We build small valve and flap actuators for ventilation units, and need a micro geared stepper motor to turn the first wheel in them.
Our controller counts steps and gets no position signal back.

1. Quantity: 200,000 a year.
2. Stepping: 18 degrees a step at the motor and 45.2:1 to the output. Our firmware is written for this.
3. Output: 0.10 N m at 40 rpm, and 0.15 N m for ten seconds. Lost motion at the output stays under 3 degrees.
4. Supply: two current-limited H-bridges on 12 V, 0.5 A a phase at most. At rated torque the windings take no more than 2 W.
5. Duty: runs without a break, screwed to a metal plate, in indoor air up to 40 °C. The air is sometimes damp, but there is no splashing.
6. Mounting: a hole of 8 H9 and two M2 screws 29 mm apart, put in from our side. Seen from the output, the screw line is turned 45 degrees anticlockwise from the side where the leads connect. Everything in front of the mounting face must pass through the hole.
7. Drive: a pinion of module 0.3 with 20 teeth at 20 degrees. Our wheel's teeth lie 4.5 to 7.5 mm in front of the mounting face. The wheel can also push the shaft toward the motor with 5 N.
8. Room: a body of the 22 mm class, in a space 25 mm across and 25 mm deep behind the mounting face. There is 40 mm across the screws, and 16 mm from the axis on the side of the leads.
9. Mass: 35 g at most.
10. Leads: four, at least 100 mm long, on a six-way crimp plug of 1.5 mm pitch, ways 1, 3, 4 and 6. Packers and fitters lift motors by the leads, so these must bear a pull of 20 N.
11. The maker is a small-motor firm with winding, moulding, presswork, turning, gear cutting and welding. Its suppliers cover die casting, cold heading, hardening, powder metal, plating, grinding, springs, rubber, extrusion and circuit boards.

## Design

**What the wheel and the firmware ask**

1. **Load cases.** The pinion's pitch radius is 3 mm, so 0.15 N m gives 0.15/0.003 = 50 N at the teeth. At 20 degrees that is 53 N across the shaft, and 35 N at rated torque. It acts 6 mm in front of the mounting face. The rotor turns at 40 × 45.2 = 1,808 rpm, about 600 steps a second.

**Twenty steps a turn from two ring coils**

2. **Claw poles.** Two phases and ten poles give 360/(2 × 10) = 18 degrees. Wound teeth would also do it, but need many small coils inside a 21 mm bore. Two ring coils between stamped yokes need two windings. Each yoke has five claws, and the two phases stand 18 degrees apart.

3. **Winding and torque.** Each coil has 165 turns and 9.9 ohms. At 0.3 A both take 2 × 9.9 × 0.3² = 1.8 W when cold. I estimate 17.7 µWb through the weaker phase, so the rotor gives 165 × 5 pole pairs × 17.7 µWb × 0.3 A = 4.4 mN m. At 0.45 A it gives 6.6 mN m. The magnet is a 10 × 8 × 7 neodymium ring, 0.25 mm clear of the claws.

**45.2:1 on one axis**

4. **Three equal planetary stages.** A spur train would put the output off centre or need more axes. Two planetary stages need 6.7:1 each. With a 41-tooth ring of module 0.4, that means a sun of 7 teeth, whose root, about 1.8 mm without profile shift, leaves 0.15 mm round a 1.5 mm bore. Three stages with sun 16, planets 12 and ring 41 give (1 + 41/16)³ = 45.21. One planet mould then serves nine places, and one carrier mould serves two.

5. **Torque needed.** I take 68 per cent for the gears, 10 mN m for drag in the output bush and 0.2 mN m for the rotor's washers. Rated torque then needs 110/(45.21 × 0.68) + 0.2 = 3.8 mN m, against 4.4. Peak torque, with 15 mN m of drag, needs about 5.6, against 6.6.

6. **Lost motion.** The last stage counts in full. Its carrier has 1.94 mm pins in 2 mm bores: 0.06/5.8 is 0.6 degrees, and tooth play adds 0.6. The earlier stages have 1.8 mm pins, and add 0.7 and 0.2 after reduction. The ring gear's spline has 0.05 mm of play in the shell, which adds nearly 0.05/10.75, or 0.3 degrees. The sum is 2.4 degrees. With 1.88 mm pins in the last stage it would be 3.0, right at the limit, and with 1.8 mm pins there too, 3.8. Sintered steel holds those pins to size and takes the press fit on the shaft.

7. **Tooth materials.** The planets are acetal. Ring gear and the first two carriers are glass-filled nylon. The first sun is brass, pressed on the rotor shaft. Root fillets of 0.15 mm on suns and planets keep the last stage at an estimated 26 MPa at rated torque, still to be tested.

**One wall between motor and gears**

8. **Front plate.** A separate gearhead would need its own floor and another centring joint. Here one moulded plate closes the motor, holds the front rotor bush, forms the gearhead's floor and carries the terminal post. Its four lugs line up both halves of the case and the ring gear.

9. **Two cups.** A single deep can would hide the gears during assembly. Two drawn cups of 0.5 mm steel, each 9.4 mm long, meet in the middle, so the gearhead can be filled with its mouth up. The rear cup also carries the magnetic flux. A wave washer, pressed by 0.4 mm at 50 N a mm, clamps ring gear, front plate and stator with 20 N.

**A 4 mm shaft with its load outside**

10. **Output bush.** It is 5.3 mm long, and the load acts 4.85 mm from its middle. Edge pressure at rated torque is 35/(4 × 5.3) × (1 + 6 × 4.85/5.3) = 11 MPa, and 16 MPa at peak. A bush only as long as the flange and its collar, 3.4 mm, would see about 28 MPa at rated torque. So the bush runs on to 3.8 mm in front of the mounting face. Its 7.7 mm head still passes the 8 mm hole.

11. **Thrust.** The wheel's 5 N goes from pinion through shim and bush into the flange. Carrier and pinion stop on the journal's shoulders, which leave 0.2 mm of end play.

12. **Rotor preload.** The field pulls the rotor along its shaft, by an estimated 0.41 N at 0.3 A and 0.60 N at 0.45 A. A spring of 0.44 N a mm, pressed by 1.7 mm, holds it forward with 0.75 N.

**Leads that may be pulled**

13. **Strain relief.** Solder alone should not bear 20 N. Each 1.3 mm lead is squeezed in a 1.1 mm slot, runs under the board and turns round a bar before it reaches its land. The block snaps on the post, whose wings lie under both cups, so the pull ends in the case.

**Making it**

- Cups, flange and yokes: press tools, DC01 steel, nickel plated against damp.
- Rear cap, bobbin, front plate, ring gear, planets, the first two carriers and terminal block: moulded. The bobbin is moulded round the inner yokes; cap and plate round their bushes.
- Both shafts: headed from 420 stainless, knurled, hardened and ground.
- Rotor sleeve: turned. Sun: turned and hobbed.
- Bushes and output carrier: pressed powder, sintered. Pinion: metal injection moulded.
- Terminal pins: headed. Preload spring: coiled. Board: two layers, no components.
- Bought: magnet, winding wire, tape, thrust washers, shims, wave washer, label, leads, plug and contacts.

**Assembly and service**

1. Stake bobbin, outer yoke and front plate together. Wind the coils, wrap their ends on the pins, solder and test. Add the rear yoke.
2. Put in the rotor, close with can and cap, and press on the sun.
3. Weld flange to shell, plate them, and press in the bush. Fit output shaft, shims and pinion.
4. With the shell's mouth up, add wave washer, ring gear, planets and carriers, from the last stage to the first.
5. Lower the motor on, and weld the seam.
6. Thread the leads through the block, solder them to the board, fold them into their slots, snap the block on and solder the four pins.

The welded case is not opened; a failed motor is replaced whole.

**Check against the brief**

1. 200,000 a year: the main pieces suit dies and moulds; not costed.
2. Stepping: met, 18 degrees and 45.21:1.
3. Torque: to be tested. The reserve is only about 15 per cent, and a lost step goes unseen. The magnet loses about 0.1 per cent of its flux a kelvin, so the torque must also be worked out and measured hot before release. Lost motion: to be tested. At nominal sizes it is 0.6 + 0.6 + 0.7 + 0.2 + 0.3 = 2.4 degrees, which leaves 0.6 for the spread of a series. Before release, tests on a series must show that lost motion stays under 3 degrees and that the planets turn freely on the output carrier's close pins and share the load.
4. Supply: current met, 0.45 A at peak against 0.5. Power missed when hot: the coils take 1.8 W cold, but copper at 105 °C has a third more resistance, which makes about 2.4 W. Before release the same turns need wire of a quarter more section, for 2.4/1.25 = 1.9 W, in a slightly longer motor whose flux and torque have to be worked out again, and whose power when hot has to be measured, as the 105 °C is an estimate. The model doesn't have this change yet: it still shows the shorter motor with the thinner wire.
5. Duty: to be tested. I estimate coils 65 K above the room on a metal plate; on plastic, half duty. Nickel and stainless steel suit damp air, but the unit isn't sealed, the rotor sleeve, the sintered steel rotor bushes and the output carrier have no plating, and the seam's welds break the nickel. Unless a damp-air test clears them, the bushes need to be of bronze, and the other places need plating or lacquer.
6. Mounting: met. The pilot is drawn at 7.94 mm; the pressed bush adds 0.03 at most, which leaves 0.03 for nickel under the hole's 8.00. All in front of it is smaller. The ears are 29 mm apart, 45 degrees anticlockwise from the leads' side, and have 2 mm of M2 thread.
7. Drive: met. The pinion has 20 teeth of module 0.3 at 20 degrees. It covers 4.2 to 7.8 mm, or 4.0 to 7.6 when pushed back, and the wheel needs 4.5 to 7.5.
8. Room: met. It is 22.1 of 25 mm across the label, 22 of 25 mm deep, 35 of 40 mm over the ears, and 14.3 of 16 mm from axis to block top.
9. Mass: met, an estimated 31 g of the 35.
10. Leads: length met, about 110 mm at the shortest for the 100 asked; plug met, six ways at 1.5 mm with contacts in 1, 3, 4 and 6; the 20 N pull is to be tested.
11. Maker: met. All that isn't bought is made by the processes of the firm and its suppliers.

Wear of the acetal teeth and of the bush's edge will set the life, which needs an endurance run.

design.py (build123d, millimetres) builds the pieces and their assembly, and ends with product, the parts list, where each made piece names the folder of its shop programs. Its other words: bodies: what moves as one, the first standing still; joins: how the copies of a body hold; joints: a tree, each at 0 in the pose drawn; flexible: thin and springy; couples: gears, screws, belts and cables; cables: drawn only; order: each copy with the way it comes from, and how far; show: about six seconds of the product at work; stands: false if it is held, hung or bolted down; mounted: what a wall, door or bench holds; part_of: the larger machine; in_place: wound, tied or threaded where it sits; yearly: how many are made in a year; spec: the ratings, loads, sizes and flows of such a product; drives: what moves each axis; tools: tool points with their payload. Part 1 of 2:

FILE: design.py
"""Geared claw-pole stepper motor, 22 mm, 18 degrees a step, with three planetary stages of 45.2:1."""
from math import acos, cos, degrees, pi, radians, sin, sqrt, tan

from build123d import *

# The motor's own frame: Z along the shaft from the rear face of the can, Y toward the terminal block.

# Case
SHEET = 0.5
CASE_D = 22
CASE_R = CASE_D / 2
CASE_BORE = CASE_D - 2 * SHEET  # sized by the punch, whatever the strip's thickness
CASE_LENGTH = 18.8
SEAM = CASE_LENGTH / 2  # the cups butt here, and are welded
CUP_CORNER, CUP_EDGE = 1, 0.1
CAN_HOLE = 9
SHELL_HOLE = 8
KEY_WINDOW = (11.8, 2)  # along and across the seam
POST_WINDOW = (7.5, 5.4)  # its flanks clock the stator, and its rear edge is 0.8 clear of the coil ends
SPLINE_WINDOW = (3.05, 9)  # in the underside of the shell, for the ring gear's spline
WINDOW_CORNER = 0.4
ROLL = 12

# Rear cap
CAP_D, CAP_HEIGHT = 14, 1.2
CAP_BOSS_D, CAP_BOSS_HEIGHT = 6.6, 2
LOBES, LOBE_CIRCLE, LOBE_D, LOBE_HEIGHT = 6, 8.6, 2.4, 1
NECK_WIDTH, NECK_HEIGHT = 1.6, 0.8
INDEX_ANGLE, INDEX_WIDTH, INDEX_R = 112, 2.4, 7.7
NOTCH_ANGLE, NOTCH_D, NOTCH_DEPTH = 128, 2, 0.8  # two, opposite, in the disc's rim
DIMPLE_ANGLE, DIMPLE_R, DIMPLE_D, DIMPLE_DEPTH = 60, 5.7, 1.6, 0.3
PEG_D, PEG_HOLE = 1.2, 1.4  # one under each lobe
PEG_HEAD_D, PEG_HEAD_HEIGHT = 1.9, 0.4
CAP_PILOT_HEIGHT = 0.4

# Flange: two tapped collars M2, 29 apart, with one diameter of thread
FLANGE_T, FLANGE_WAIST = 1.2, 10
EAR_SPACING, EAR_R, EAR_ANGLE, EAR_ROOT = 29, 3, 135, 0.5
EAR_THREAD, EAR_PITCH, EAR_COLLAR = 2, 0.4, 0.8
PILOT_D, PILOT_HEIGHT = 8, 2.2  # fits a hole of 8 H9 in the host; all that stands in front of it is smaller
PILOT_PLAY = 0.06  # comes off the pilot, which grows with its nickel and with the bush that is pressed into it
STUD_R, STUD_D, STUD_HEIGHT = 7.5, 1.6, 0.4

# Stator
YOKE_T, YOKE_RELIEF, YOKE_CORNER = 0.7, 6.6, 0.4
YOKE_D, REAR_YOKE_D = CASE_BORE - 0.06, CASE_D - 2 * CUP_CORNER  # the rear one lies on the can's floor, inside its corner
STEP_ANGLE = 18
CLAWS = 5
CLAW_R, CLAW_HEIGHT, CLAW_ROOT, CLAW_TIP, CLAW_BEND = 5.25, 3.5, 3.6, 1.6, 0.35
INNER_CLAW = STEP_ANGLE / 2  # from the top to the first claw; back to back, the phases stand one step apart
OUTER_CLAW = 180 / CLAWS - INNER_CLAW
DOWEL_R, DOWEL_D, DOWEL_PLAY = 8.3, 1.2, 0.03  # two on each end of the bobbin centre and clock the yoke there
DOWEL_SLOT = 0.4  # one hole of each pair is so much longer, toward the other, so their distance may stray by 0.2 each way
STAKE_D, STAKE_HEIGHT, STAKE_SINK = 1.8, 0.3, 0.35  # the front ones go on through the front plate, and are staked below its face
BOBBIN_D, BOBBIN_WALL, BOBBIN_DRAFT = 20.1, 0.6, 0.5
BOBBIN_TUBE = 2 * (YOKE_RELIEF + BOBBIN_WALL)  # its bore is clear of the claws, so no plastic comes near the air gap
GATE_FLAT = 9.9  # from the axis; the bobbin is gated on it, 0.6 clear of the can
BRIDGE_WIDTH, BRIDGE_FLOOR, BRIDGE_R = 5.6, 9.2, 10.4  # takes the rear coil's ends over the inner yokes
WIRE_GROOVE, WIRE_FLOOR, WIRE_LANES = (0.4, 0.3), 9.8, (1.6, 0.6)  # lanes of the rear and the front coil, each side of the middle
COIL_D, COIL_WIDTH, COIL_TAPE, TAPE_WIDTH = 19.7, 1.5, 0.06, 1.2
COIL_TURNS, COIL_OHMS, COIL_AMPS, PEAK_AMPS = 165, 9.9, 0.3, 0.45  # laid in 19 layers
COIL_Z = YOKE_T + BOBBIN_WALL + COIL_WIDTH / 2  # from the stator's middle
PHASE_LENGTH = COIL_WIDTH + 2 * (BOBBIN_WALL + YOKE_T)
BOBBIN_LENGTH = 2 * (PHASE_LENGTH - YOKE_T)
STATOR_START = SHEET
STATOR_MIDDLE = STATOR_START + PHASE_LENGTH
STATOR_END = STATOR_MIDDLE + PHASE_LENGTH

# Rotor
MAGNET_D, MAGNET_BORE, MAGNET_LENGTH = 10, 8, 7
SHAFT_D = 2
RUNNING = 0.03  # comes off each journal
GLUE_GAP = 0.2  # comes off the magnet's seat; the elastic bond takes up what the steel grows more than the magnet
MAGNET_LAND, MAGNET_PLAY = 0.6, 0.04  # a short dry land centres the magnet
KNURL = 0.1  # a knurl stands so much over its hole
SLEEVE_START, SLEEVE_END, SLEEVE_RIM_D = 0.8, 6.9, 8.8
SPRING_POCKET_D, SPRING_POCKET_END = 4.5, 3.4
SLEEVE_KNURL = (SPRING_POCKET_END + 0.2, SLEEVE_END - 0.2)
SPRING_D, SPRING_WIRE, SPRING_COILS, SPRING_FREE = 3.2, 0.25, 3, 4.5  # it keeps the rotor on its front washer against the field's pull along the shaft
BUSH_D, BUSH_LENGTH, BUSH_CHAMFER = 5, 2, 0.4
LIP_D, LIP_T = 3.8, 0.4  # each rotor bush is moulded in, with a lip behind it and plastic over its other chamfer
BUSH_PROUD = 0.1  # its thrust face stands so much out of the plastic
LEAD_IN, ROOT = 0.2, 0.15  # chamfer at a mouth, fillet in a moulded corner
WASHER = (2.1, 4, 0.2)

# Gearhead: three equal stages, greased, (57 / 16) ** 3 = 45.21
MODULE, PRESSURE_ANGLE, BACKLASH = 0.4, 20, 0.03
SUN_TEETH, PLANET_TEETH, RING_TEETH = 16, 12, 41
SUN_SHIFT, PLANET_SHIFT = 0.2, 0.35
TOOTH_ROOT = 0.15  # fillet at the teeth's roots on suns and planets
STAGES, PLANETS = 3, 3
STAGE_RATIO = 1 + RING_TEETH / SUN_TEETH
ORBIT = MODULE * (RING_TEETH - PLANET_TEETH) / 2
FACE, FLOAT = 1.7, 0.1
PLANET_BORE, PLANET_PIN, OUTPUT_PIN = 2, 1.8, 1.94  # moulded pins, and the sintered ones that set the backlash
GATE_R, GATE_POCKET_D, GATE_SINK = 1.3, 0.9, 0.5  # a pocket beside the planet's bore keeps the gate's vestige below its face
CARRIER_D, CARRIER_T = 14.8, 0.8
CENTRE_HOLE, CENTRE_PIN = 1.5, 1.3
TOOTH_LEAD_IN = (0.45, 0.2)  # down the tooth and along it, on each end that slides into mesh
PLATE_T, PLATE_D, PLATE_BOSS_D = 0.8, 20.2, 7  # the motor's front plate; its rim is 0.4 clear of the weld
LUG_ANGLES, LUG_WIDTH, LUG_LENGTH = (25, 155, 235, 305), 3, 1.8  # four lugs on it line up can, shell and ring gear
RIB_D, CRUSH = 1, 0.02  # a rib on each lug is drawn so far into the steel
RING_D, RING_SPIGOT, RING_PLAY = CASE_BORE - 0.1, 19.2, 0.1
RING_LAND, RING_MOUTH, RING_DRAFT = 0.7, 17.7, 1
SPLINE_WIDTH, SPLINE_START, SPLINE_END = 3, 0.3, 4  # passes the ring gear's torque to the shell; its rear end is clear of the can's rim
WAVE_WASHER, WAVES = (17, 20, 0.3), 3
WAVE_FREE, WAVE_FITTED = 1.2, 0.8  # 50 N a mm: it holds ring gear, front plate and stator against the can's floor with 20 N
GEAR_FLOOR = STATOR_END + PLATE_T
STAGE_LENGTH = FACE + CARRIER_T + 2 * FLOAT
PLANET_Z = [GEAR_FLOOR + FLOAT + k * STAGE_LENGTH for k in range(STAGES)]
CARRIER_Z = [z + FACE + FLOAT for z in PLANET_Z]
ROTOR_FLOAT = 0.3  # behind the first sun: the rotor gives way on its spring, so no thrust from the output passes through the suns
SUN_Z = GEAR_FLOOR + ROTOR_FLOAT
SUN_FACE = PLANET_Z[0] + FACE - SUN_Z
GEAR_ROOF = CASE_LENGTH - SHEET
RING_END = GEAR_ROOF - WAVE_FITTED
REAR_BUSH_Z, FRONT_BUSH_Z = LIP_T - CAP_BOSS_HEIGHT, GEAR_FLOOR - LIP_T - BUSH_LENGTH

# Output
OUTPUT_D, OUTPUT_PLAY, CARRIER_BORE, PINION_BORE = 4, 0.04, 3, 2.5
OUTPUT_CARRIER_T, OUTPUT_HUB_D, OUTPUT_HUB_LENGTH = 1.2, 6, 1.5
OUTPUT_BUSH_D, OUTPUT_BUSH_HEAD_D, OUTPUT_BUSH_LENGTH = 7, 7.7, 5.3  # 11 MPa at its edge at rated torque
PRESS = 0.03  # the bush stands so much over its seat, which closes its bore by half of the shaft's play
SHIM, END_FLOAT = (4, 7, 0.2), 0.2  # carrier and pinion stop on the journal's shoulders, whose distance sets the float
PINION_MODULE, PINION_TEETH, PINION_FACE = 0.3, 20, 3.6
OUTPUT_BUSH_Z = CARRIER_Z[-1] + OUTPUT_HUB_LENGTH + SHIM[2]
PINION_Z = OUTPUT_BUSH_Z + OUTPUT_BUSH_LENGTH + SHIM[2] + END_FLOAT

# Terminals; Z from the seam
POST_WIDTH, POST_LENGTH, POST_TOP, POST_SHIFT = 7.4, 4.4, 11.4, 0.2  # it reaches back from the front plate to the winding
WING_R = (RING_SPIGOT / 2 + RING_PLAY, CASE_BORE / 2 - 0.05)  # the post's foot lies between ring gear and case
LEDGE_Y, LEDGE_PLAY = 10.85, 0.03  # the block snaps under a ledge on each side of the post
KEY_WIDTH, KEY_LENGTH, KEY_R, KEY_SEAM = 11.4, 1.4, 11.1, 0.15
PIN_D, PIN_LENGTH, PIN_DEPTH, PIN_FOOT = 0.5, 3.8, 1.7, 1
PIN_PITCH = (5.6, 2.4)
BOARD = (7.9, 12.6, 0.8)
BOARD_HOLE, TAP_HOLE = 0.7, 0.75
BOARD_Y, BOARD_PLAY = 12.25, 0.05
BOARD_TOP = BOARD_Y + BOARD[2]
LAND_START, LAND_END, LAND_WIDTH, LAND_HOLE = -3, 1.3, 0.9, 0.6  # each core lies along a land, and hooks into a plated hole at its end
BLOCK_WIDTH, BLOCK_REAR, BLOCK_FRONT, BLOCK_BOTTOM, BLOCK_TOP = 10, -7.9, 7, 10.8, 14.3
BLOCK_CORNER, BLOCK_EDGE, BLOCK_DRAFT = 0.6, 0.3, 1
WINDOW = (8.7, 4.6)
SKIRT_T, SKIRT_BOTTOM = 0.5, 10.3
BARB, BARB_LENGTH = 0.35, 3.6
RECESS_WIDTH, RECESS_DEPTH, RECESS_REAR = 4, 0.6, -7.1
LEAD_D, CHANNEL, PINCH = 1.3, 1.35, 1.1  # AWG 26; the far wall's slots squeeze its insulation
BAR_Y, BAR_HEIGHT = 12, 0.8  # each lead turns round a bar in the near wall
LEAD_Z = {"tan": -5.55, "yellow": -3.7, "brown": 3.7, "black": 5.55}
LAND_Z = {"tan": -5.35, "yellow": -3.7, "brown": 3.7, "black": 5.35}

LABEL_T, LABEL_START, LABEL_WIDTH, LABEL_FROM, LABEL_ARC, LABEL_CORNER = 0.1, 1.5, 7.1, 131, 90, 1.2

# Plug: six ways at 1.5 mm
PLUG_WAYS, PLUG_PITCH = 6, 1.5
PLUG = (7, 10.5, 3)
PLUG_EAR_SPAN, PLUG_EAR_LENGTH = 14.6, 1.4
CONTACT = (5.4, 1, 1.8)
LEAD_WAY = {"black": 1, "yellow": 3, "tan": 4, "brown": 6}

ON_BASE = (Align.CENTER, Align.CENTER, Align.MIN)
FACING_UP = Plane(origin=(0, 0, 0), x_dir=(1, 0, 0), z_dir=(0, 1, 0))


def polar(radius, angle):
    return radius * cos(radians(angle)), radius * sin(radians(angle))


def teeth_outline(module, teeth, shift, root, tip, thinning, first=0, rounding=0):
    """Involute teeth between two radii; the first one points along the angle given."""
    alpha = radians(PRESSURE_ANGLE)
    base = module * teeth / 2 * cos(alpha)
    thickness = module * (pi / 2 + 2 * shift * tan(alpha)) - thinning

    def half(radius):
        roll = acos(min(base / radius, 1))
        return degrees(thickness / (module * teeth) + tan(alpha) - alpha - tan(roll) + roll)

    start, pitch = max(base, root), 360 / teeth
    flank = (start, (start + tip) / 2, tip)
    with BuildSketch() as outline:
        with BuildLine():
            for k in range(teeth):
                at = first + k * pitch
                for side in (-1, 1):
                    ThreePointArc(*[polar(r, at + side * half(r)) for r in flank])
                    if start > root:
                        Line(polar(root, at + side * half(start)), polar(start, at + side * half(start)))
                ThreePointArc(*[polar(tip, at + side * half(tip)) for side in (-1, 0, 1)])
                ThreePointArc(*[polar(root, at + a) for a in (half(start), pitch / 2, pitch - half(start))])
        make_face()
        if rounding:
            fillet([p for p in outline.vertices() if abs(Vector(p).length - root) < 0.001], rounding)
    return outline.sketch


def spur(module, teeth, shift=0, addendum=1, dedendum=1.25, first=0, rounding=0):
    radius = module * (teeth / 2 + shift)
    return teeth_outline(module, teeth, shift, radius - dedendum * module, radius + addendum * module, BACKLASH, first, rounding)


def turned(*corners):
    """A half section, as (radius, z)."""
    with BuildSketch(Plane.XZ) as section:
        with BuildLine():
            Polyline(*corners, close=True)
        make_face()
    return section.sketch


def rims(part, diameter):
    """The round edges of one diameter, from -Z to +Z."""
    return part.edges().filter_by(GeomType.CIRCLE).filter_by(lambda e: abs(e.radius - diameter / 2) < 0.001).sort_by(Axis.Z)


def ring(bore, outside, length):
    with BuildPart() as part:
        with BuildSketch():
            Circle(outside / 2)
            Circle(bore / 2, mode=Mode.SUBTRACT)
        extrude(amount=length)
    return part.part


def gear_blank(outline, both_ends, face=FACE):
    """Teeth of one face width, chamfered on the front end or on both."""
    tip, (down, along) = max(Vector(p).length for p in outline.vertices()), TOOTH_LEAD_IN
    front = turned((tip - down, face), (tip + down, face), (tip + down, face - 2 * along))
    rear = turned((tip - down, 0), (tip + down, 0), (tip + down, 2 * along))
    with BuildPart() as blank:
        extrude(outline, amount=face)
        for corner in (front, rear) if both_ends else (front,):
            revolve(corner, Axis.Z, mode=Mode.SUBTRACT)
    return blank.part


# Case

def drawn_cup(hole):
    """Both cups are notched at the rim for the terminals' post and its key."""
    with BuildPart() as cup:
        Cylinder(CASE_R, SEAM, align=ON_BASE)
        fillet(cup.faces().sort_by(Axis.Z)[0].edges(), CUP_CORNER)
        offset(amount=-SHEET, openings=cup.faces().sort_by(Axis.Z)[-1])
        chamfer(cup.faces().sort_by(Axis.Z)[-1].edges(), CUP_EDGE)
        with BuildSketch(FACING_UP.offset(CASE_R / 2)):
            with Locations((0, -SEAM)):
                RectangleRounded(*KEY_WINDOW, WINDOW_CORNER)
                RectangleRounded(*POST_WINDOW, WINDOW_CORNER)
        extrude(amount=CASE_R, mode=Mode.SUBTRACT)
        Cylinder(hole / 2, SHEET, align=ON_BASE, mode=Mode.SUBTRACT)
    return cup.part


def make_motor_can():
    cup = drawn_cup(CAN_HOLE)
    with BuildPart() as can:
        add(cup)
        with PolarLocations(LOBE_CIRCLE, LOBES, 90):
            Hole(PEG_HOLE / 2, SHEET)
    return can.part


def make_gear_shell():
    cup = drawn_cup(SHELL_HOLE)
    with BuildPart() as shell:
        add(cup)
        with PolarLocations(STUD_R, 2, 180 - EAR_ANGLE):  # for the flange's studs
            Hole(STUD_D / 2 + 0.025, SHEET)
        with BuildSketch(FACING_UP):
            with Locations((0, -SEAM)):
                RectangleRounded(*SPLINE_WINDOW, WINDOW_CORNER)
        extrude(amount=-CASE_D, mode=Mode.SUBTRACT)
    return shell.part


def flange_outline():
    """The ears lie along X. On the terminals' side the edges run tangent to the case."""
    slope = degrees(acos((CASE_R - EAR_R) / (EAR_SPACING / 2)))
    x, y = polar(EAR_R, slope)
    u, v = polar(CASE_R, slope)
    with BuildSketch() as outline:
        Circle(CASE_R)
        Rectangle(CASE_D, CASE_R, align=(Align.CENTER, Align.MIN), mode=Mode.SUBTRACT)
        Circle(FLANGE_WAIST)
        SlotCenterToCenter(EAR_SPACING, 2 * EAR_R)
        Polygon((-EAR_SPACING / 2 - x, -y), (-u, -v), (u, -v), (EAR_SPACING / 2 + x, -y), align=None)
        fillet([p for p in outline.vertices() if abs(p.Y - EAR_R) < 0.01 and abs(p.X) < CASE_R], EAR_ROOT)
    return outline.sketch


def make_flange():
    outline = flange_outline()
    with BuildPart() as flange:
        extrude(outline, amount=FLANGE_T)
        with GridLocations(EAR_SPACING, 0, 2, 1):
            Cylinder((EAR_THREAD + FLANGE_T) / 2, EAR_COLLAR, align=(Align.CENTER, Align.CENTER, Align.MAX))
            Hole(EAR_THREAD / 2)
        Cylinder((PILOT_D - PILOT_PLAY) / 2, FLANGE_T + PILOT_HEIGHT, align=ON_BASE)  # pilot collar
        Hole(OUTPUT_BUSH_D / 2)
        with GridLocations(2 * STUD_R, 0, 2, 1):  # half-sheared studs that place it for welding
            Cylinder(STUD_D / 2, STUD_HEIGHT, align=(Align.CENTER, Align.CENTER, Align.MAX))
            with Locations((0, 0, FLANGE_T - STUD_HEIGHT)):
                Cylinder(STUD_D / 2, STUD_HEIGHT, align=ON_BASE, mode=Mode.SUBTRACT)
    return flange.part


def make_rear_cap(staked=True):
    """Z = 0 lies on the can. As moulded, the pegs are straight and hold the volume of their heads."""
    bush = make_rotor_bush()
    with BuildPart() as cap:
        with BuildSketch():
            Circle(CAP_D / 2)
            with PolarLocations((CAP_D + NOTCH_D) / 2 - NOTCH_DEPTH, 2, NOTCH_ANGLE):
                Circle(NOTCH_D / 2, mode=Mode.SUBTRACT)
        extrude(amount=-CAP_HEIGHT)
        with BuildSketch():
            Circle(CAP_BOSS_D / 2)
        extrude(amount=-CAP_BOSS_HEIGHT)
        fillet(rims(cap, CAP_BOSS_D), 0.3)
        with BuildSketch():
            with PolarLocations(LOBE_CIRCLE, LOBES, 90):
                Circle(LOBE_D / 2)
        extrude(amount=-LOBE_HEIGHT)
        fillet(rims(cap, LOBE_D)[:LOBES], 0.2)
        with BuildSketch():
            with PolarLocations(CAP_D / 2, LOBES, 90):
                Rectangle(LOBE_D, NECK_WIDTH)
        extrude(amount=-NECK_HEIGHT)
        with BuildSketch():
            with PolarLocations(INDEX_R - 1, 1, INDEX_ANGLE):
                RectangleRounded(2, INDEX_WIDTH, 0.3)
        extrude(amount=-CAP_HEIGHT)
        with Locations((*polar(DIMPLE_R, DIMPLE_ANGLE), -CAP_HEIGHT)):
            Cylinder(DIMPLE_D / 2, DIMPLE_DEPTH, align=ON_BASE, mode=Mode.SUBTRACT)
        with BuildSketch():  # pilot in the can
            Circle(CAN_HOLE / 2 - 0.02)
        extrude(amount=CAP_PILOT_HEIGHT)
        chamfer(cap.edges().sort_by(Axis.Z)[-1], LEAD_IN / 2)
        with Locations((0, 0, REAR_BUSH_Z + BUSH_LENGTH - BUSH_PROUD)):
            Cylinder(CAP_BOSS_D / 2, SHEET, align=ON_BASE, mode=Mode.SUBTRACT)
        Hole(LIP_D / 2)
        with Locations((0, 0, REAR_BUSH_Z)):
            add(bush, mode=Mode.SUBTRACT)
        with PolarLocations(LOBE_CIRCLE, LOBES, 90):
            if staked:
                Cylinder(PEG_D / 2, SHEET, align=ON_BASE)
                with Locations((0, 0, SHEET)):
                    Cylinder(PEG_HEAD_D / 2, PEG_HEAD_HEIGHT, align=ON_BASE)
            else:
                Cylinder(PEG_D / 2, SHEET + PEG_HEAD_HEIGHT * (PEG_HEAD_D / PEG_D) ** 2, align=ON_BASE)
    return cap.part


def make_label():
    radius = CASE_R + LABEL_T
    with BuildPart() as label:
        section = turned((CASE_R, 0), (radius, 0), (radius, LABEL_WIDTH), (CASE_R, LABEL_WIDTH))
        revolve(section, Axis.Z, LABEL_ARC)
        fillet(label.edges().sort_by(SortBy.LENGTH)[:4], LABEL_CORNER)
    return label.part


# Stator

CLAW_KNEE = YOKE_T + CLAW_BEND


def claw():
    """Stands on +X. It is bent along a straight line and stays flat."""
    with BuildPart() as finger:
        with BuildSketch(Plane.XZ):
            with Locations((CLAW_R + CLAW_KNEE, CLAW_KNEE)):
                Circle(CLAW_KNEE)
                Circle(CLAW_BEND, mode=Mode.SUBTRACT)
                Rectangle(CLAW_KNEE, CLAW_KNEE, align=Align.MAX, mode=Mode.INTERSECT)
            with Locations((CLAW_R + CLAW_KNEE, 0)):
                Rectangle(YOKE_RELIEF - CLAW_R - CLAW_KNEE, YOKE_T, align=Align.MIN)
        extrude(amount=CLAW_ROOT / 2, both=True)
        with BuildSketch(Plane.YZ.offset(CLAW_R)):
            Polygon((-CLAW_ROOT / 2, CLAW_KNEE), (CLAW_ROOT / 2, CLAW_KNEE), (CLAW_TIP / 2, CLAW_HEIGHT), (-CLAW_TIP / 2, CLAW_HEIGHT), align=None)
        extrude(amount=YOKE_T)
    return finger.part


def wing_notch():
    """Room for the wings of the post."""
    with BuildSketch() as notch:
        Rectangle(KEY_WIDTH + 2 * RING_PLAY, CASE_D, align=(Align.CENTER, Align.MIN))
        Circle(RING_SPIGOT / 2, mode=Mode.SUBTRACT)
        fillet(notch.vertices().group_by(Axis.Y)[0], YOKE_CORNER)
    return notch.sketch


def dowel_holes(width, slot_side):
    """The round hole places a piece on the bobbin, and the slot only clocks it."""
    with BuildSketch() as holes:
        with Locations((-slot_side * DOWEL_R, 0)):
            Circle(width / 2)
        with Locations((slot_side * DOWEL_R, 0)):
            SlotCenterToCenter(DOWEL_SLOT, width)
    return holes.sketch


def yoke_plate(kind):
    """The rear yoke is notched for the cap's peg heads, the inner ones for the bobbin's bridge, the outer one for the post."""
    notch, holes = wing_notch(), dowel_holes(DOWEL_D, 1)  # the slot lies between two claws
    with BuildSketch() as plate:
        Circle((REAR_YOKE_D if kind == "rear" else YOKE_D) / 2)
        if kind == "rear":
            with PolarLocations(LOBE_CIRCLE + 1, LOBES, 90):
                SlotCenterToCenter(2, PEG_HEAD_D + 0.4, mode=Mode.SUBTRACT)
        elif kind == "inner":
            with Locations((0, BRIDGE_FLOOR)):
                RectangleRounded(BRIDGE_WIDTH, CASE_R, YOKE_CORNER, align=(Align.CENTER, Align.MIN), mode=Mode.SUBTRACT)
        else:
            add(notch, mode=Mode.SUBTRACT)
        if kind == "inner":
            with PolarLocations(DOWEL_R, 2):
                Circle(DOWEL_D / 2, mode=Mode.SUBTRACT)
        else:
            add(holes, mode=Mode.SUBTRACT)
        Circle(YOKE_RELIEF, mode=Mode.SUBTRACT)
    return plate.sketch


def yoke(kind):
    plate, finger = yoke_plate(kind), claw()
    with BuildPart() as part:
        extrude(plate, amount=YOKE_T)
        with PolarLocations(0, CLAWS, 90 + (INNER_CLAW if kind == "inner" else OUTER_CLAW)):
            add(finger)
    return part.part


def make_rear_yoke():
    return yoke("rear")


def make_inner_yoke():
    return yoke("inner")


def make_outer_yoke():
    return yoke("outer")


def bobbin_groove(radius):
    """A winding room out to a radius; its sides have draft."""
    tube = BOBBIN_TUBE / 2
    narrow = COIL_WIDTH / 2 - (BOBBIN_D / 2 - tube) * tan(radians(BOBBIN_DRAFT))
    wide = narrow + (radius - tube) * tan(radians(BOBBIN_DRAFT))
    with BuildSketch(Plane.XZ) as room:
        corners = Polygon((tube, -narrow), (radius, -wide), (radius, wide), (tube, narrow), align=None).vertices()
        fillet(corners.group_by(Axis.X)[0], ROOT)
    return room.sketch


BACK_TO_BACK = [Location((0, 0, 0), (0, 180, 0)), Location()]


def make_bobbin(staked=True):
    """One former for both coils, moulded round the inner yokes. Z = 0 is where these meet."""
    groove, notch, inner_yoke = bobbin_groove(BOBBIN_D / 2), wing_notch(), make_inner_yoke()
    end, skin, dowel = BOBBIN_LENGTH / 2, YOKE_T + BOBBIN_WALL, (DOWEL_D - DOWEL_PLAY) / 2
    neck = PHASE_LENGTH + PLATE_T - STAKE_SINK
    tip = neck + (0 if staked else STAKE_HEIGHT * (STAKE_D / 2 / dowel) ** 2)
    lead_in = turned((BOBBIN_D / 2, -skin), (BRIDGE_R, 0.35 - skin), (BRIDGE_R, -YOKE_T), (BOBBIN_D / 2, -YOKE_T))  # guides the yokes into the can
    with BuildPart() as bobbin:
        with BuildSketch(Plane.XY.offset(FLOAT - PHASE_LENGTH)):
            with PolarLocations(DOWEL_R, 2):
                Circle(dowel)
        extrude(amount=tip + PHASE_LENGTH - FLOAT)
        chamfer(bobbin.edges().group_by(Axis.Z)[0], LEAD_IN)
        if staked:
            with Locations((0, 0, neck)), PolarLocations(DOWEL_R, 2):
                Cylinder(STAKE_D / 2, STAKE_HEIGHT, align=ON_BASE)
        Cylinder(BOBBIN_D / 2, BOBBIN_LENGTH)
        for side in (-1, 1):
            revolve(groove.moved(Location((0, 0, side * COIL_Z))), Axis.Z, mode=Mode.SUBTRACT)
        revolve(lead_in, Axis.Z)
        split(bisect_by=Plane.YZ.offset(GATE_FLAT), keep=Keep.BOTTOM)
        with BuildSketch():
            Circle(BRIDGE_R)
            with Locations((0, BRIDGE_FLOOR)):
                Rectangle(BRIDGE_WIDTH, CASE_R, align=(Align.CENTER, Align.MIN), mode=Mode.INTERSECT)
        extrude(amount=YOKE_T, both=True)
        with BuildSketch(FACING_UP.offset(WIRE_FLOOR)):  # grooves for the rear coil's ends
            with GridLocations(2 * WIRE_LANES[0], 0, 2, 1):
                Rectangle(WIRE_GROOVE[0], 2 * COIL_Z)
        extrude(amount=CASE_R, mode=Mode.SUBTRACT)
        extrude(notch.moved(Location((0, 0, end))), amount=COIL_Z - end, mode=Mode.SUBTRACT)
        Hole(YOKE_RELIEF)
        with Locations(*BACK_TO_BACK):
            add(inner_yoke, mode=Mode.SUBTRACT)
    return bobbin.part


def make_coil():
    section = bobbin_groove(COIL_D / 2)
    with BuildPart() as coil:
        revolve(section, Axis.Z)
    return coil.part


def make_coil_tape():
    return ring(COIL_D, COIL_D + 2 * COIL_TAPE, TAPE_WIDTH)


POST_START = SEAM + POST_SHIFT - POST_LENGTH / 2
PIN_PLACES = [(x * PIN_PITCH[0] / 2, y * PIN_PITCH[1] / 2 - POST_SHIFT) for y in (1, -1) for x in (-1, 1)]
PIN_SEATS = [Location((0, 0, SEAM - STATOR_END)) * Location(FACING_UP) * Location((*at, POST_TOP - PIN_DEPTH)) for at in PIN_PLACES]


def terminal_post():
    """Z = 0 is the seam. Its wings lie under the walls of both cups, so the case takes any pull on the block."""
    ledge, start = WINDOW[0] / 2 - LEDGE_PLAY, POST_START - SEAM
    with BuildPart() as post:
        with BuildSketch(Plane.XY.offset(start)):
            Circle(WING_R[1])
            Rectangle(KEY_WIDTH, CASE_R, align=(Align.CENTER, Align.MIN), mode=Mode.INTERSECT)
            Rectangle(POST_WIDTH, POST_TOP, align=(Align.CENTER, Align.MIN))
            Polygon((-ledge, LEDGE_Y), (ledge, LEDGE_Y), (ledge, POST_TOP - 0.35), (ledge - 0.2, POST_TOP),
                    (0.2 - ledge, POST_TOP), (-ledge, POST_TOP - 0.35), align=None)
        extrude(amount=POST_LENGTH)
        with BuildSketch():  # key that shows in the window of the case
            Circle(KEY_R)
            Rectangle(KEY_WIDTH, KEY_R, align=(Align.CENTER, Align.MIN), mode=Mode.INTERSECT)
        extrude(amount=KEY_LENGTH / 2, both=True)
        with BuildSketch():  # seam across the key
            Circle(CASE_D)
            Circle(KEY_R - KEY_SEAM, mode=Mode.SUBTRACT)
            Rectangle(WINDOW[0] + SKIRT_T, 2 * CASE_D, mode=Mode.SUBTRACT)
        extrude(amount=KEY_SEAM / 2, both=True, mode=Mode.SUBTRACT)
        Cylinder(WING_R[0], 2 * POST_LENGTH, mode=Mode.SUBTRACT)
        fillet(post.edges().filter_by(Axis.Z).group_by(Axis.Y)[0], YOKE_CORNER)
        with BuildSketch(Plane.XY.offset(start)):  # grooves for the four coil ends
            with Locations(*[(side * x, CASE_R) for x in WIRE_LANES for side in (-1, 1)]):
                Rectangle(WIRE_GROOVE[0], POST_LENGTH)
        extrude(amount=WIRE_GROOVE[1], mode=Mode.SUBTRACT)
    return post.part


def make_front_plate():
    """Z = 0 lies on the outer yoke. It is moulded round the front bush and the four pins; its face is the floor of the gearhead."""
    boss, bush, post, pin = FRONT_BUSH_Z + BUSH_PROUD - STATOR_END, make_rotor_bush(), terminal_post(), make_terminal_pin()
    lug_r, top = (RING_SPIGOT + RING_PLAY) / 2, PLATE_T + LUG_LENGTH
    body = turned((LIP_D / 2, boss), (PLATE_BOSS_D / 2, boss), (PLATE_BOSS_D / 2, 0), (PLATE_D / 2, 0), (PLATE_D / 2, PLATE_T), (LIP_D / 2, PLATE_T))
    lugs = turned((lug_r, 0), (PLATE_D / 2, 0), (BRIDGE_R, 0.3), (BRIDGE_R, top - 0.3), (BRIDGE_R - 0.25, top), (lug_r + 0.2, top), (lug_r, top - 0.3))
    arc = degrees(LUG_WIDTH / lug_r)
    holes, sinks = dowel_holes(DOWEL_D, -1), dowel_holes(STAKE_D + 2 * FLOAT, -1)  # as in the outer yoke, which lies turned over
    with BuildPart() as plate:
        revolve(body, Axis.Z)
        fillet(rims(plate, PLATE_BOSS_D)[-1], 2 * ROOT)
        extrude(holes, amount=PLATE_T, mode=Mode.SUBTRACT)
        extrude(sinks.moved(Location((0, 0, PLATE_T))), amount=-STAKE_SINK, mode=Mode.SUBTRACT)
        with Locations((0, 0, SEAM - STATOR_END)):
            add(post)
        for angle in LUG_ANGLES:
            revolve(lugs.rotate(Axis.Z, angle - arc / 2), Axis.Z, arc)
        with Locations(*[(*polar(CASE_BORE / 2 + CRUSH - RIB_D / 2, angle), 0.3) for angle in LUG_ANGLES]):
            Cone(RIB_D / 2 - 0.25, RIB_D / 2, 0.3, align=(Align.CENTER, Align.CENTER, Align.MAX))
            Cylinder(RIB_D / 2, top - 1.1, align=ON_BASE)
            with Locations((0, 0, top - 1.1)):
                Cone(RIB_D / 2, RIB_D / 2 - 0.2, 0.5, align=ON_BASE)
        with Locations((0, 0, PLATE_T)):
            Cylinder(lug_r, LUG_LENGTH, align=ON_BASE, mode=Mode.SUBTRACT)
        with Locations((0, 0, FRONT_BUSH_Z - STATOR_END)):
            add(bush, mode=Mode.SUBTRACT)
        with Locations(*PIN_SEATS):
            add(pin, mode=Mode.SUBTRACT)
    return plate.part


# Rotor

def make_magnet():
    return ring(MAGNET_BORE, MAGNET_D, MAGNET_LENGTH)


def sleeve_section():
    """Z = 0 is the rear face. The rim stops the magnet, and the pocket takes the spring. The steel closes the magnet's flux."""
    length, pocket = SLEEVE_END - SLEEVE_START, SPRING_POCKET_END - SLEEVE_START
    rim, seat, land = STATOR_MIDDLE - MAGNET_LENGTH / 2 - SLEEVE_START, (MAGNET_BORE - GLUE_GAP) / 2, (MAGNET_BORE - MAGNET_PLAY) / 2
    return [(SPRING_POCKET_D / 2, 0), (SLEEVE_RIM_D / 2, 0), (SLEEVE_RIM_D / 2, rim), (land, rim), (land, rim + MAGNET_LAND),
            (seat, rim + MAGNET_LAND + 0.3), (seat, length - 0.3), (seat - 0.3, length), (SHAFT_D / 2 + LEAD_IN, length),
            (SHAFT_D / 2, length - LEAD_IN), (SHAFT_D / 2, pocket), (SPRING_POCKET_D / 2, pocket)]


def make_rotor_sleeve():
    section = turned(*sleeve_section())
    with BuildPart() as sleeve:
        revolve(section, Axis.Z)
    return sleeve.part


def rotor_shaft_section():
    """Rear journal, knurl for the sleeve, front journal, knurl for the sun, and the pin that centres the first carrier."""
    journal, knurl, seat, pin = (SHAFT_D - RUNNING) / 2, (SHAFT_D + KNURL) / 2, (CENTRE_HOLE + KNURL) / 2, CENTRE_PIN / 2
    rear, front, sun_end = -CAP_BOSS_HEIGHT, CARRIER_Z[0] + CARRIER_T, SUN_Z + SUN_FACE
    start, end = SLEEVE_KNURL
    return [(0, rear), (journal - 0.3, rear), (journal, rear + 0.3), (journal, start), (knurl, start), (knurl, end), (journal, end),
            (journal, SUN_Z), (seat, SUN_Z), (seat, sun_end), (pin, sun_end), (pin, front - 0.2), (pin - 0.2, front), (0, front)]


def make_rotor_shaft():
    section = turned(*rotor_shaft_section())
    with BuildPart() as shaft:
        revolve(section, Axis.Z)
    return shaft.part


def make_rotor_bush():
    with BuildPart() as bush:
        Cylinder(BUSH_D / 2, BUSH_LENGTH, align=ON_BASE)
        chamfer(bush.edges().filter_by(GeomType.CIRCLE), BUSH_CHAMFER)
        Hole(SHAFT_D / 2)
    return bush.part


def make_thrust_washer():
    return ring(*WASHER)


SPRING_START = REAR_BUSH_Z + BUSH_LENGTH + WASHER[2]
SPRING_FITTED = SPRING_POCKET_END - SPRING_START


def make_preload_spring():
    return ring(SPRING_D - 2 * SPRING_WIRE, SPRING_D, SPRING_FITTED)


# Gearhead

def sun_outline():
    return spur(MODULE, SUN_TEETH, SUN_SHIFT, first=180 / SUN_TEETH, rounding=TOOTH_ROOT)


def make_sun():
    teeth = gear_blank(sun_outline(), both_ends=False, face=SUN_FACE)
    with BuildPart() as sun:
        add(teeth)
        Hole(CENTRE_HOLE / 2)
        chamfer(rims(sun, CENTRE_HOLE)[0], LEAD_IN / 2)
    return sun.part


def make_planet():
    teeth = gear_blank(spur(MODULE, PLANET_TEETH, PLANET_SHIFT, addendum=0.85, dedendum=1.4, rounding=TOOTH_ROOT), both_ends=True)
    with BuildPart() as planet:
        add(teeth)
        Hole(PLANET_BORE / 2)
        chamfer(rims(planet, PLANET_BORE), LEAD_IN)
        with Locations((GATE_R, 0, FACE - GATE_SINK)):
            Cylinder(GATE_POCKET_D / 2, GATE_SINK, align=ON_BASE, mode=Mode.SUBTRACT)
    return planet.part


def carrier_disc(thickness, pin):
    """Z = 0 is the face toward its own planets."""
    with BuildPart() as disc:
        with PolarLocations(ORBIT, PLANETS):
            Cylinder(pin / 2, FACE, align=(Align.CENTER, Align.CENTER, Align.MAX))
        chamfer(disc.edges().group_by(Axis.Z)[0], LEAD_IN)
        Cylinder(CARRIER_D / 2, thickness, align=ON_BASE)
        fillet(rims(disc, pin)[-PLANETS:], ROOT)
    return disc.part


def make_carrier():
    """It carries the next stage's sun, and a pin that centres the next carrier."""
    disc, outline = carrier_disc(CARRIER_T, PLANET_PIN), sun_outline()
    teeth = gear_blank(outline, both_ends=False)
    with BuildPart() as carrier:
        add(disc)
        extrude(outline.moved(Location((0, 0, CARRIER_T))), amount=FLOAT)
        with Locations((0, 0, CARRIER_T + FLOAT)):
            add(teeth)
        Cylinder(CENTRE_PIN / 2, STAGE_LENGTH + CARRIER_T, align=ON_BASE)
        chamfer(carrier.edges().sort_by(Axis.Z)[-1], LEAD_IN / 2)
        Cylinder(CENTRE_HOLE / 2, 2 * CARRIER_T, align=ON_BASE, mode=Mode.SUBTRACT)
    return carrier.part


def make_output_carrier():
    disc = carrier_disc(OUTPUT_CARRIER_T, OUTPUT_PIN)
    with BuildPart() as carrier:
        add(disc)
        Cylinder(OUTPUT_HUB_D / 2, OUTPUT_HUB_LENGTH, align=ON_BASE)
        Hole(CARRIER_BORE / 2)
        chamfer(rims(carrier, CARRIER_BORE)[-1], LEAD_IN)
    return carrier.part


RING_SHOULDER = POST_START + POST_LENGTH + RING_PLAY - GEAR_FLOOR


def make_ring_gear():
    """Z = 0 lies on the front plate. It is open at both ends, and its spigot passes under the post and between the plate's lugs."""
    front, teeth_end, radius = RING_END - GEAR_FLOOR, CARRIER_Z[-1] - GEAR_FLOOR, MODULE * (RING_TEETH / 2 + PLANET_SHIFT)
    tip, land, (down, along) = radius - 0.85 * MODULE, RING_SHOULDER + RING_LAND, TOOTH_LEAD_IN
    nose = RING_D / 2 - (front - land) * tan(radians(RING_DRAFT))
    body = turned((tip - down, 2 * along), (tip + down, 0), (RING_SPIGOT / 2 - LEAD_IN, 0), (RING_SPIGOT / 2, LEAD_IN), (RING_SPIGOT / 2, RING_SHOULDER),
                  (RING_D / 2, RING_SHOULDER), (RING_D / 2, land), (nose, front - 0.4), (nose - 0.4, front),
                  (RING_MOUTH / 2 + FLOAT, front), (RING_MOUTH / 2, teeth_end), (tip - down, teeth_end))
    gaps = teeth_outline(MODULE, RING_TEETH, PLANET_SHIFT, tip, radius + 1.2 * MODULE, -BACKLASH)
    with BuildPart() as gear:
        with BuildSketch(FACING_UP.offset(-RING_MOUTH / 2)):  # spline
            with Locations((0, -(SPLINE_START + SPLINE_END) / 2)):
                Rectangle(SPLINE_WIDTH, SPLINE_END - SPLINE_START)
        extrude(amount=-CASE_R)
        chamfer(gear.edges().filter_by(Axis.Y).group_by(Axis.Z)[-1], 0.4)
        Cylinder(CASE_R, SPLINE_END, align=ON_BASE, mode=Mode.INTERSECT)
        revolve(body, Axis.Z)
        extrude(gaps, amount=teeth_end, mode=Mode.SUBTRACT)
    return gear.part


def make_wave_washer():
    """At its free height; Z = 0 touches its crests on one side."""
    bore, outside, thickness = WAVE_WASHER
    steps, swing = 12, (WAVE_FREE - thickness) / 2
    with BuildPart() as wave:
        for k in range(steps + 1):
            with BuildSketch(Plane.XZ.rotated((0, 0, k * 360 / WAVES / steps))):
                with Locations((bore / 2, swing * (1 - cos(2 * pi * k / steps)))):
                    Rectangle((outside - bore) / 2, thickness, align=Align.MIN)
        loft()
    with BuildPart() as washer:
        with PolarLocations(0, WAVES):
            add(wave.part)
    return washer.part


OUTPUT_LENGTH = PINION_Z + PINION_FACE - CARRIER_Z[-1]
OUTPUT_SOCKET = 1.2  # takes the second carrier's pin


def output_shaft_section():
    """Z = 0 is the rear end: knurl for the carrier, journal, knurl for the pinion."""
    knurl, journal, seat = (CARRIER_BORE + KNURL) / 2, (OUTPUT_D - OUTPUT_PLAY) / 2, (PINION_BORE + KNURL) / 2
    shoulder = OUTPUT_LENGTH - PINION_FACE
    return [(0, 0), (knurl - LEAD_IN, 0), (knurl, LEAD_IN), (knurl, OUTPUT_HUB_LENGTH), (journal, OUTPUT_HUB_LENGTH), (journal, shoulder),
            (seat, shoulder), (seat, OUTPUT_LENGTH - 0.3), (seat - 0.3, OUTPUT_LENGTH), (0, OUTPUT_LENGTH)]


def make_output_shaft():
    section = turned(*output_shaft_section())
    with BuildPart() as shaft:
        revolve(section, Axis.Z)
        Cylinder(CENTRE_HOLE / 2, OUTPUT_SOCKET, align=ON_BASE, mode=Mode.SUBTRACT)
    return shaft.part


COLLAR_END = CASE_LENGTH + FLANGE_T + PILOT_HEIGHT


def output_bush_section(bore_d, seat_d):
    """Z = 0 is under the head, which stops on the flange's collar."""
    bore, seat, head, depth = bore_d / 2, seat_d / 2, OUTPUT_BUSH_HEAD_D / 2, COLLAR_END - OUTPUT_BUSH_Z
    top = OUTPUT_BUSH_LENGTH - depth
    return [(bore, LEAD_IN - depth), (bore + LEAD_IN, -depth), (seat - 0.3, -depth), (seat, 0.3 - depth), (seat, 0), (head, 0), (head, top - 0.2),
            (head - 0.2, top - 0.2), (head - 0.4, top), (bore, top)]


def make_output_bush():
    section = turned(*output_bush_section(OUTPUT_D, OUTPUT_BUSH_D + PRESS))
    with BuildPart() as bush:
        revolve(section, Axis.Z)
    return bush.part


def make_shim():
    return ring(*SHIM)


def make_pinion():
    outline = spur(PINION_MODULE, PINION_TEETH)
    with BuildPart() as pinion:
        extrude(outline, amount=PINION_FACE)
        Hole(PINION_BORE / 2)
        chamfer(rims(pinion, PINION_BORE), LEAD_IN)
    return pinion.part


# Terminals

BLOCK_HEIGHT = BLOCK_TOP - BLOCK_BOTTOM


def block_outside():
    """Z is up from the motor's axis, and +Y points to the rear from the seam."""
    with BuildPart() as block:
        with BuildSketch(Plane.XY.offset(BLOCK_BOTTOM)):
            with Locations((0, -(BLOCK_REAR + BLOCK_FRONT) / 2)):
                RectangleRounded(BLOCK_WIDTH, BLOCK_FRONT - BLOCK_REAR, BLOCK_CORNER)
        extrude(amount=BLOCK_HEIGHT, taper=BLOCK_DRAFT)
        fillet(block.faces().sort_by(Axis.Z)[-1].edges(), BLOCK_EDGE)
    return block.part


def block_windows():
    """What opens upward: the window over the pins, and on each side of it a recess with two slots over the leads' lands."""
    inner, outer = LEAD_Z["brown"] - CHANNEL / 2, LEAD_Z["black"] + CHANNEL / 2
    with BuildPart() as windows:
        with BuildSketch(Plane.XY.offset(BOARD_TOP)):
            with Locations((0, -POST_SHIFT)):
                Rectangle(*WINDOW)
            with Locations(*[(0, -z) for z in LEAD_Z.values()]):
                Rectangle(RECESS_WIDTH, CHANNEL)
        extrude(amount=BLOCK_HEIGHT)
        with BuildSketch(Plane.XY.offset(BLOCK_TOP - RECESS_DEPTH)):
            with Locations((0, inner)):
                Rectangle(RECESS_WIDTH, -RECESS_REAR - inner, align=(Align.CENTER, Align.MIN))
            Rectangle(RECESS_WIDTH, outer, align=(Align.CENTER, Align.MAX))
        extrude(amount=BLOCK_HEIGHT)
    return windows.part


def block_room():
    """What opens downward: the board's seat between four ribs, the cores' channels, and the leads' slots in both side walls."""
    wall, rib = WINDOW[0] / 2, (LEAD_Z["brown"] + LEAD_Z["black"]) / 2
    with BuildPart() as room:
        with BuildSketch(Plane.XY.offset(BOARD_TOP)):
            Rectangle(WINDOW[0], BOARD[1] + 2 * BOARD_PLAY)
            with GridLocations(BOARD[0] + 2 * BOARD_PLAY + 1, 2 * rib, 2, 2):
                Rectangle(1, 2 * (LEAD_Z["black"] - rib) - CHANNEL, mode=Mode.SUBTRACT)
        extrude(amount=-BLOCK_HEIGHT)
        for z in LEAD_Z.values():
            with Locations((-wall, -z, BAR_Y + BAR_HEIGHT / 2 + CHANNEL)):
                Box(wall - RECESS_WIDTH / 2, CHANNEL, CHANNEL, align=(Align.MIN, Align.CENTER, Align.MAX))
            with Locations((-wall, -z, BAR_Y - BAR_HEIGHT / 2)):
                Box(wall, CHANNEL, CHANNEL, align=(Align.MAX, Align.CENTER, Align.MAX))
            with BuildSketch(Plane.YZ.offset(wall)):
                with Locations((-z, BLOCK_BOTTOM)):
                    Polygon((-PINCH / 2 - LEAD_IN, 0), (PINCH / 2 + LEAD_IN, 0), (PINCH / 2, 0.3), (PINCH / 2, BOARD_Y - BLOCK_BOTTOM),
                            (-PINCH / 2, BOARD_Y - BLOCK_BOTTOM), (-PINCH / 2, 0.3), align=None)
            extrude(amount=wall)
        Cylinder(CASE_R, -2 * BLOCK_REAR, rotation=(90, 0, 0))  # saddle
    return room.part


def block_eyes():
    """The four holes over the bars, through the near wall."""
    with BuildPart() as eyes:
        with Locations(*[(-WINDOW[0] / 2, -z, BAR_Y + BAR_HEIGHT / 2) for z in LEAD_Z.values()]):
            Box(BLOCK_WIDTH, CHANNEL, CHANNEL, align=(Align.MAX, Align.CENTER, Align.MIN))
    return eyes.part


def make_terminal_block():
    """A cover over the board. The middle of each side wall runs down as a skirt, with a barb that snaps under the post's ledge."""
    outside, windows, room, eyes = block_outside(), block_windows(), block_room(), block_eyes()
    wall, catch = WINDOW[0] / 2, LEDGE_Y - LEDGE_PLAY
    with BuildPart() as block:
        add(outside)
        add([windows, room, eyes], mode=Mode.SUBTRACT)
        with Locations(*[(side * (wall + SKIRT_T / 2), -POST_SHIFT, SKIRT_BOTTOM) for side in (-1, 1)]):
            Box(SKIRT_T, WINDOW[1], BLOCK_BOTTOM - SKIRT_BOTTOM, align=ON_BASE)
        with BuildSketch(Plane.XZ.offset(POST_SHIFT)):
            Polygon((wall, SKIRT_BOTTOM), (wall, catch), (wall - BARB, catch), (wall - BARB, catch - 0.1), align=None)
            mirror(about=Plane.YZ)
        extrude(amount=BARB_LENGTH / 2, both=True)
    return block.part


def make_board():
    with BuildPart() as board:
        with BuildSketch():
            Rectangle(*BOARD[:2])
            with Locations(*PIN_PLACES):
                Circle(BOARD_HOLE / 2, mode=Mode.SUBTRACT)
            with Locations((0, -POST_SHIFT)), GridLocations(0, PIN_PITCH[1], 1, 2):  # centre taps, empty on the bipolar winding
                Circle(TAP_HOLE / 2, mode=Mode.SUBTRACT)
            with Locations(*[(LAND_END, -z) for z in LAND_Z.values()]):
                Circle(LAND_HOLE / 2, mode=Mode.SUBTRACT)
        extrude(amount=BOARD[2])
    return board.part


def make_terminal_pin():
    with BuildPart() as pin:
        Cylinder(PIN_D / 2, PIN_LENGTH, align=ON_BASE)
        Cylinder((PIN_D + KNURL) / 2, PIN_FOOT, align=ON_BASE)  # knurled foot, buried in the post
    return pin.part


def make_solder_joint():
    """It fills the plated hole and stands as a cone on the pad."""
    section = turned((PIN_D / 2, -BOARD[2]), (BOARD_HOLE / 2, -BOARD[2]), (BOARD_HOLE / 2, 0), (0.65, 0), (0.55, 0.25), (PIN_D / 2, 0.4))
    with BuildPart() as joint:
        revolve(section, Axis.Z)
    return joint.part


def make_lead_joint():
    """A bead that covers a core along its land, and fills the plated hole at X = 0."""
    length = LAND_END - LAND_START
    with BuildPart() as joint:
        with BuildSketch():
            with Locations((-length / 2, 0)):
                SlotCenterToCenter(length, LAND_WIDTH)
        extrude(amount=0.55)
        fillet(joint.faces().sort_by(Axis.Z)[-1].edges(), 0.35)
        Cylinder(LAND_HOLE / 2, BOARD[2], align=(Align.CENTER, Align.CENTER, Align.MAX))
    return joint.part


def way_y(way):
    return ((PLUG_WAYS + 1) / 2 - way) * PLUG_PITCH


def make_plug_housing():
    """The leads leave along +X from X = 0."""
    length, width, height = PLUG
    ways = [way_y(k + 1) for k in range(PLUG_WAYS)]
    with BuildPart() as plug:
        with BuildSketch():
            Rectangle(length, width, align=(Align.MAX, Align.CENTER))
            RectangleRounded(PLUG_EAR_LENGTH, PLUG_EAR_SPAN, 0.4, align=(Align.MAX, Align.CENTER))
            Rectangle(PLUG_EAR_LENGTH + 0.7, width + 1.2, align=(Align.MAX, Align.CENTER))
        extrude(amount=height / 2, both=True)
        with Locations(*[(0, y) for y in ways]):
            Box(length - 0.6, LEAD_D, CONTACT[2], align=(Align.MAX, Align.CENTER, Align.CENTER), mode=Mode.SUBTRACT)
            Box(2 * length, 0.7, 0.7, mode=Mode.SUBTRACT)  # for the header's pins
            with Locations((-PLUG_EAR_LENGTH - 0.6, 0, height / 2)):
                Box(1.2, 0.9, 0.6, mode=Mode.SUBTRACT)
    return plug.part


def make_plug_contact():
    with BuildPart() as contact:
        Box(*CONTACT, align=(Align.MIN, Align.CENTER, Align.CENTER))
        Box(CONTACT[0], 0.5, 0.5, mode=Mode.SUBTRACT)
    return contact.part


# Places

MOTOR = Location((0, 0, CASE_R), (ROLL, 0, 0)) * Location(Plane.YZ)
TERMINALS = MOTOR * Location((0, 0, SEAM)) * Location(FACING_UP)
PLUG_PLACE = Location((-15, 22.5, 22), (14, -5, -5))
CONTACT_X = 0.6 - PLUG[0]
PLANET_ANGLES = [k * 360 / PLANETS for k in range(PLANETS)]


def on_axis(z, turn=0):
    return MOTOR * Location((0, 0, z), (0, 0, turn))


def turned_over(z):
    return MOTOR * Location((0, 0, z), (0, 180, 0))


def planet_place(stage, angle):
    return MOTOR * Location((*polar(ORBIT, angle), PLANET_Z[stage]), (0, 0, angle * (1 - RING_TEETH / PLANET_TEETH)))


def point(x, y, z, frame=MOTOR):
    return [round(v, 3) for v in (frame * Location((x, y, z))).position]


def heading(x, y, z, frame=MOTOR):
    return [round(v, 4) for v in (frame * Location(Vector(x, y, z).normalized())).position - frame.position]

if __name__ == "__main__":
    inner_yoke, coil, tape = make_inner_yoke(), make_coil(), make_coil_tape()
    bush, washer, shim, planet, carrier = make_rotor_bush(), make_thrust_washer(), make_shim(), make_planet(), make_carrier()
    pin, solder, bead, contact = make_terminal_pin(), make_solder_joint(), make_lead_joint(), make_plug_contact()
    phases = [STATOR_MIDDLE - COIL_Z, STATOR_MIDDLE + COIL_Z]
    assembly = Compound(children=[
        on_axis(0) * make_motor_can(),  # Motor can-1
        turned_over(CASE_LENGTH) * make_gear_shell(),  # Gear shell-1
        on_axis(CASE_LENGTH, EAR_ANGLE) * make_flange(),  # Flange-1
        on_axis(0) * make_rear_cap(),  # Rear cap-1
        on_axis(LABEL_START, LABEL_FROM) * make_label(),  # Label-1
        on_axis(STATOR_START) * make_rear_yoke(),  # Rear yoke-1
        *[on_axis(STATOR_MIDDLE) * way * inner_yoke for way in BACK_TO_BACK],  # Inner yoke
        turned_over(STATOR_END) * make_outer_yoke(),  # Outer yoke-1
        on_axis(STATOR_MIDDLE) * make_bobbin(),  # Bobbin-1
        *[on_axis(z) * coil for z in phases],  # Coil
        *[on_axis(z - TAPE_WIDTH / 2) * tape for z in phases],  # Coil tape
        on_axis(STATOR_END) * make_front_plate(),  # Front plate-1
        *[on_axis(z) * bush for z in (REAR_BUSH_Z, FRONT_BUSH_Z)],  # Rotor bush
        on_axis(0) * make_rotor_shaft(),  # Rotor shaft-1
        on_axis(SLEEVE_START) * make_rotor_sleeve(),  # Rotor sleeve-1
        on_axis(STATOR_MIDDLE - MAGNET_LENGTH / 2) * make_magnet(),  # Magnet-1
        *[on_axis(z) * washer for z in (REAR_BUSH_Z + BUSH_LENGTH, SLEEVE_END)],  # Thrust washer
        on_axis(SPRING_START) * make_preload_spring(),  # Preload spring-1
        on_axis(GEAR_FLOOR) * make_ring_gear(),  # Ring gear-1
        on_axis((RING_END + GEAR_ROOF - WAVE_FREE) / 2) * make_wave_washer(),  # Wave washer-1
        on_axis(SUN_Z) * make_sun(),  # Sun-1
        *[planet_place(stage, angle) * planet for stage in range(STAGES) for angle in PLANET_ANGLES],  # Planet
        *[on_axis(z) * carrier for z in CARRIER_Z[:-1]],  # Carrier
        on_axis(CARRIER_Z[-1]) * make_output_carrier(),  # Output carrier-1
        on_axis(CARRIER_Z[-1]) * make_output_shaft(),  # Output shaft-1
        on_axis(COLLAR_END) * make_output_bush(),  # Output bush-1
        *[on_axis(z) * shim for z in (OUTPUT_BUSH_Z - SHIM[2], OUTPUT_BUSH_Z + OUTPUT_BUSH_LENGTH)],  # Shim
        on_axis(PINION_Z) * make_pinion(),  # Pinion-1
        TERMINALS * make_terminal_block(),  # Terminal block-1
        TERMINALS * Location((0, 0, BOARD_Y)) * make_board(),  # Board-1
        *[on_axis(STATOR_END) * seat * pin for seat in PIN_SEATS],  # Terminal pin
        *[TERMINALS * Location((*at, BOARD_TOP)) * solder for at in PIN_PLACES],  # Solder joint
        *[TERMINALS * Location((LAND_END, -z, BOARD_TOP)) * bead for z in LAND_Z.values()],  # Lead joint
        PLUG_PLACE * make_plug_housing(),  # Plug housing-1
        *[PLUG_PLACE * Location((CONTACT_X, way_y(way), 0)) * contact for way in LEAD_WAY.values()],  # Plug contact
    ])

# Cables

KNOT = {
    "black": [
        (-9, 24, 23), (-2.2, 20.7, 24.1), (6, 19.3, 25.2), (13.2, 19.3, 25.2), (16.5, 18.9, 23.3), (17.1, 17.9, 19.6),
        (14.1, 16.3, 15.7), (8, 14, 13.9), (1.4, 12.4, 14.7), (-3.7, 11.5, 18.1), (-6.3, 10.9, 23.5), (-6.2, 12, 27.9),
        (-4, 14.7, 30.1), (0.2, 18.7, 29.1), (5.5, 23.2, 26.1), (7.9, 25.3, 23.7), (8.9, 24.7, 20.3), (7.7, 21.5, 17),
        (4.6, 16.7, 16.7), (-0, 10.5, 18.9), (-3.7, 7.1, 19.9), (-6.9, 4.8, 21.5), (-8.8, 3.5, 25.7), (-7.8, 4.2, 29.8),
        (-4.6, 7.1, 32.4), (0.1, 12.4, 32), (5.4, 18, 29.9), (9.3, 21.8, 26.9), (10.8, 22.3, 24), (11.1, 20, 21.7),
        (11.1, 14.9, 22.1), (12.2, 7.9, 24.7)],
    "yellow": [
        (-8.9, 21.2, 22.5), (-1, 18.8, 24), (6.9, 17.7, 25.1), (12.9, 17.9, 24.5), (15.3, 18.2, 22.2), (15, 17.5, 18.9),
        (11.7, 15.4, 17.2), (5.6, 10.9, 18.5), (-0.2, 6.6, 21.4), (-3.3, 5.3, 24.3), (-4.2, 6.7, 27.8), (-2.6, 10.3, 30.4),
        (1.6, 15.7, 30.1), (6.3, 21.2, 28.3), (9.6, 23.8, 25.6), (11.3, 23.4, 22.6), (11.3, 20, 20), (10.5, 15.3, 20.4),
        (7.2, 8.7, 23.7)],
    "tan": [
        (-9.5, 19.7, 21.9), (-1.7, 17.5, 23), (6.8, 17.3, 23.6), (12.5, 18.1, 22.4), (14.3, 19, 20.2), (12.7, 19.9, 16.6),
        (8.1, 19.1, 14.3), (1.6, 15.7, 14.1), (-3.2, 13.7, 16.7), (-6.6, 12.7, 22.2), (-6.6, 13.6, 26.6), (-4.2, 16.6, 29.4),
        (0.1, 20.7, 28.6), (4.5, 23.8, 25.1), (7.9, 24, 22.6), (9.7, 21.3, 20.9), (9.2, 16.2, 21), (5.8, 9.2, 23.9)],
    "brown": [
        (-7.6, 17.2, 21.8), (-0.2, 15.9, 24.1), (6.9, 16, 25.4), (12.2, 16.4, 24.1), (14, 17, 21.6), (12.7, 17.5, 18.5),
        (9, 16, 15.9), (2.9, 12.5, 16.3), (-2.1, 10.1, 18.4), (-5.2, 8.8, 23.1), (-5.7, 9.6, 27.1), (-3.8, 12.4, 29.8),
        (0.4, 16.8, 29.6), (5.8, 21.5, 26.8), (9.5, 24.4, 23.2), (11.7, 24.1, 20.8), (12.9, 21.5, 19.9), (12.5, 16.1, 21),
        (12.3, 8.8, 22.8)],
}
LEAD_FINISH = {"black": "#16171a plastic", "yellow": "#e6e55c plastic", "tan": "#e4c8a0 plastic", "brown": "#9a8674 plastic"}
CORE_D, COIL_WIRE = 0.4, 0.16
LEAD_TURN, LEAD_WRAP = (BAR_HEIGHT + CHANNEL) / 2, 15  # its radius round the bar, and the angle for which it lies on the case
LEAD_END = (-WINDOW[0] / 2, BAR_Y + LEAD_TURN)


def through(*stations):
    return [["frame", point(*at), heading(*way)] for at, way in stations]
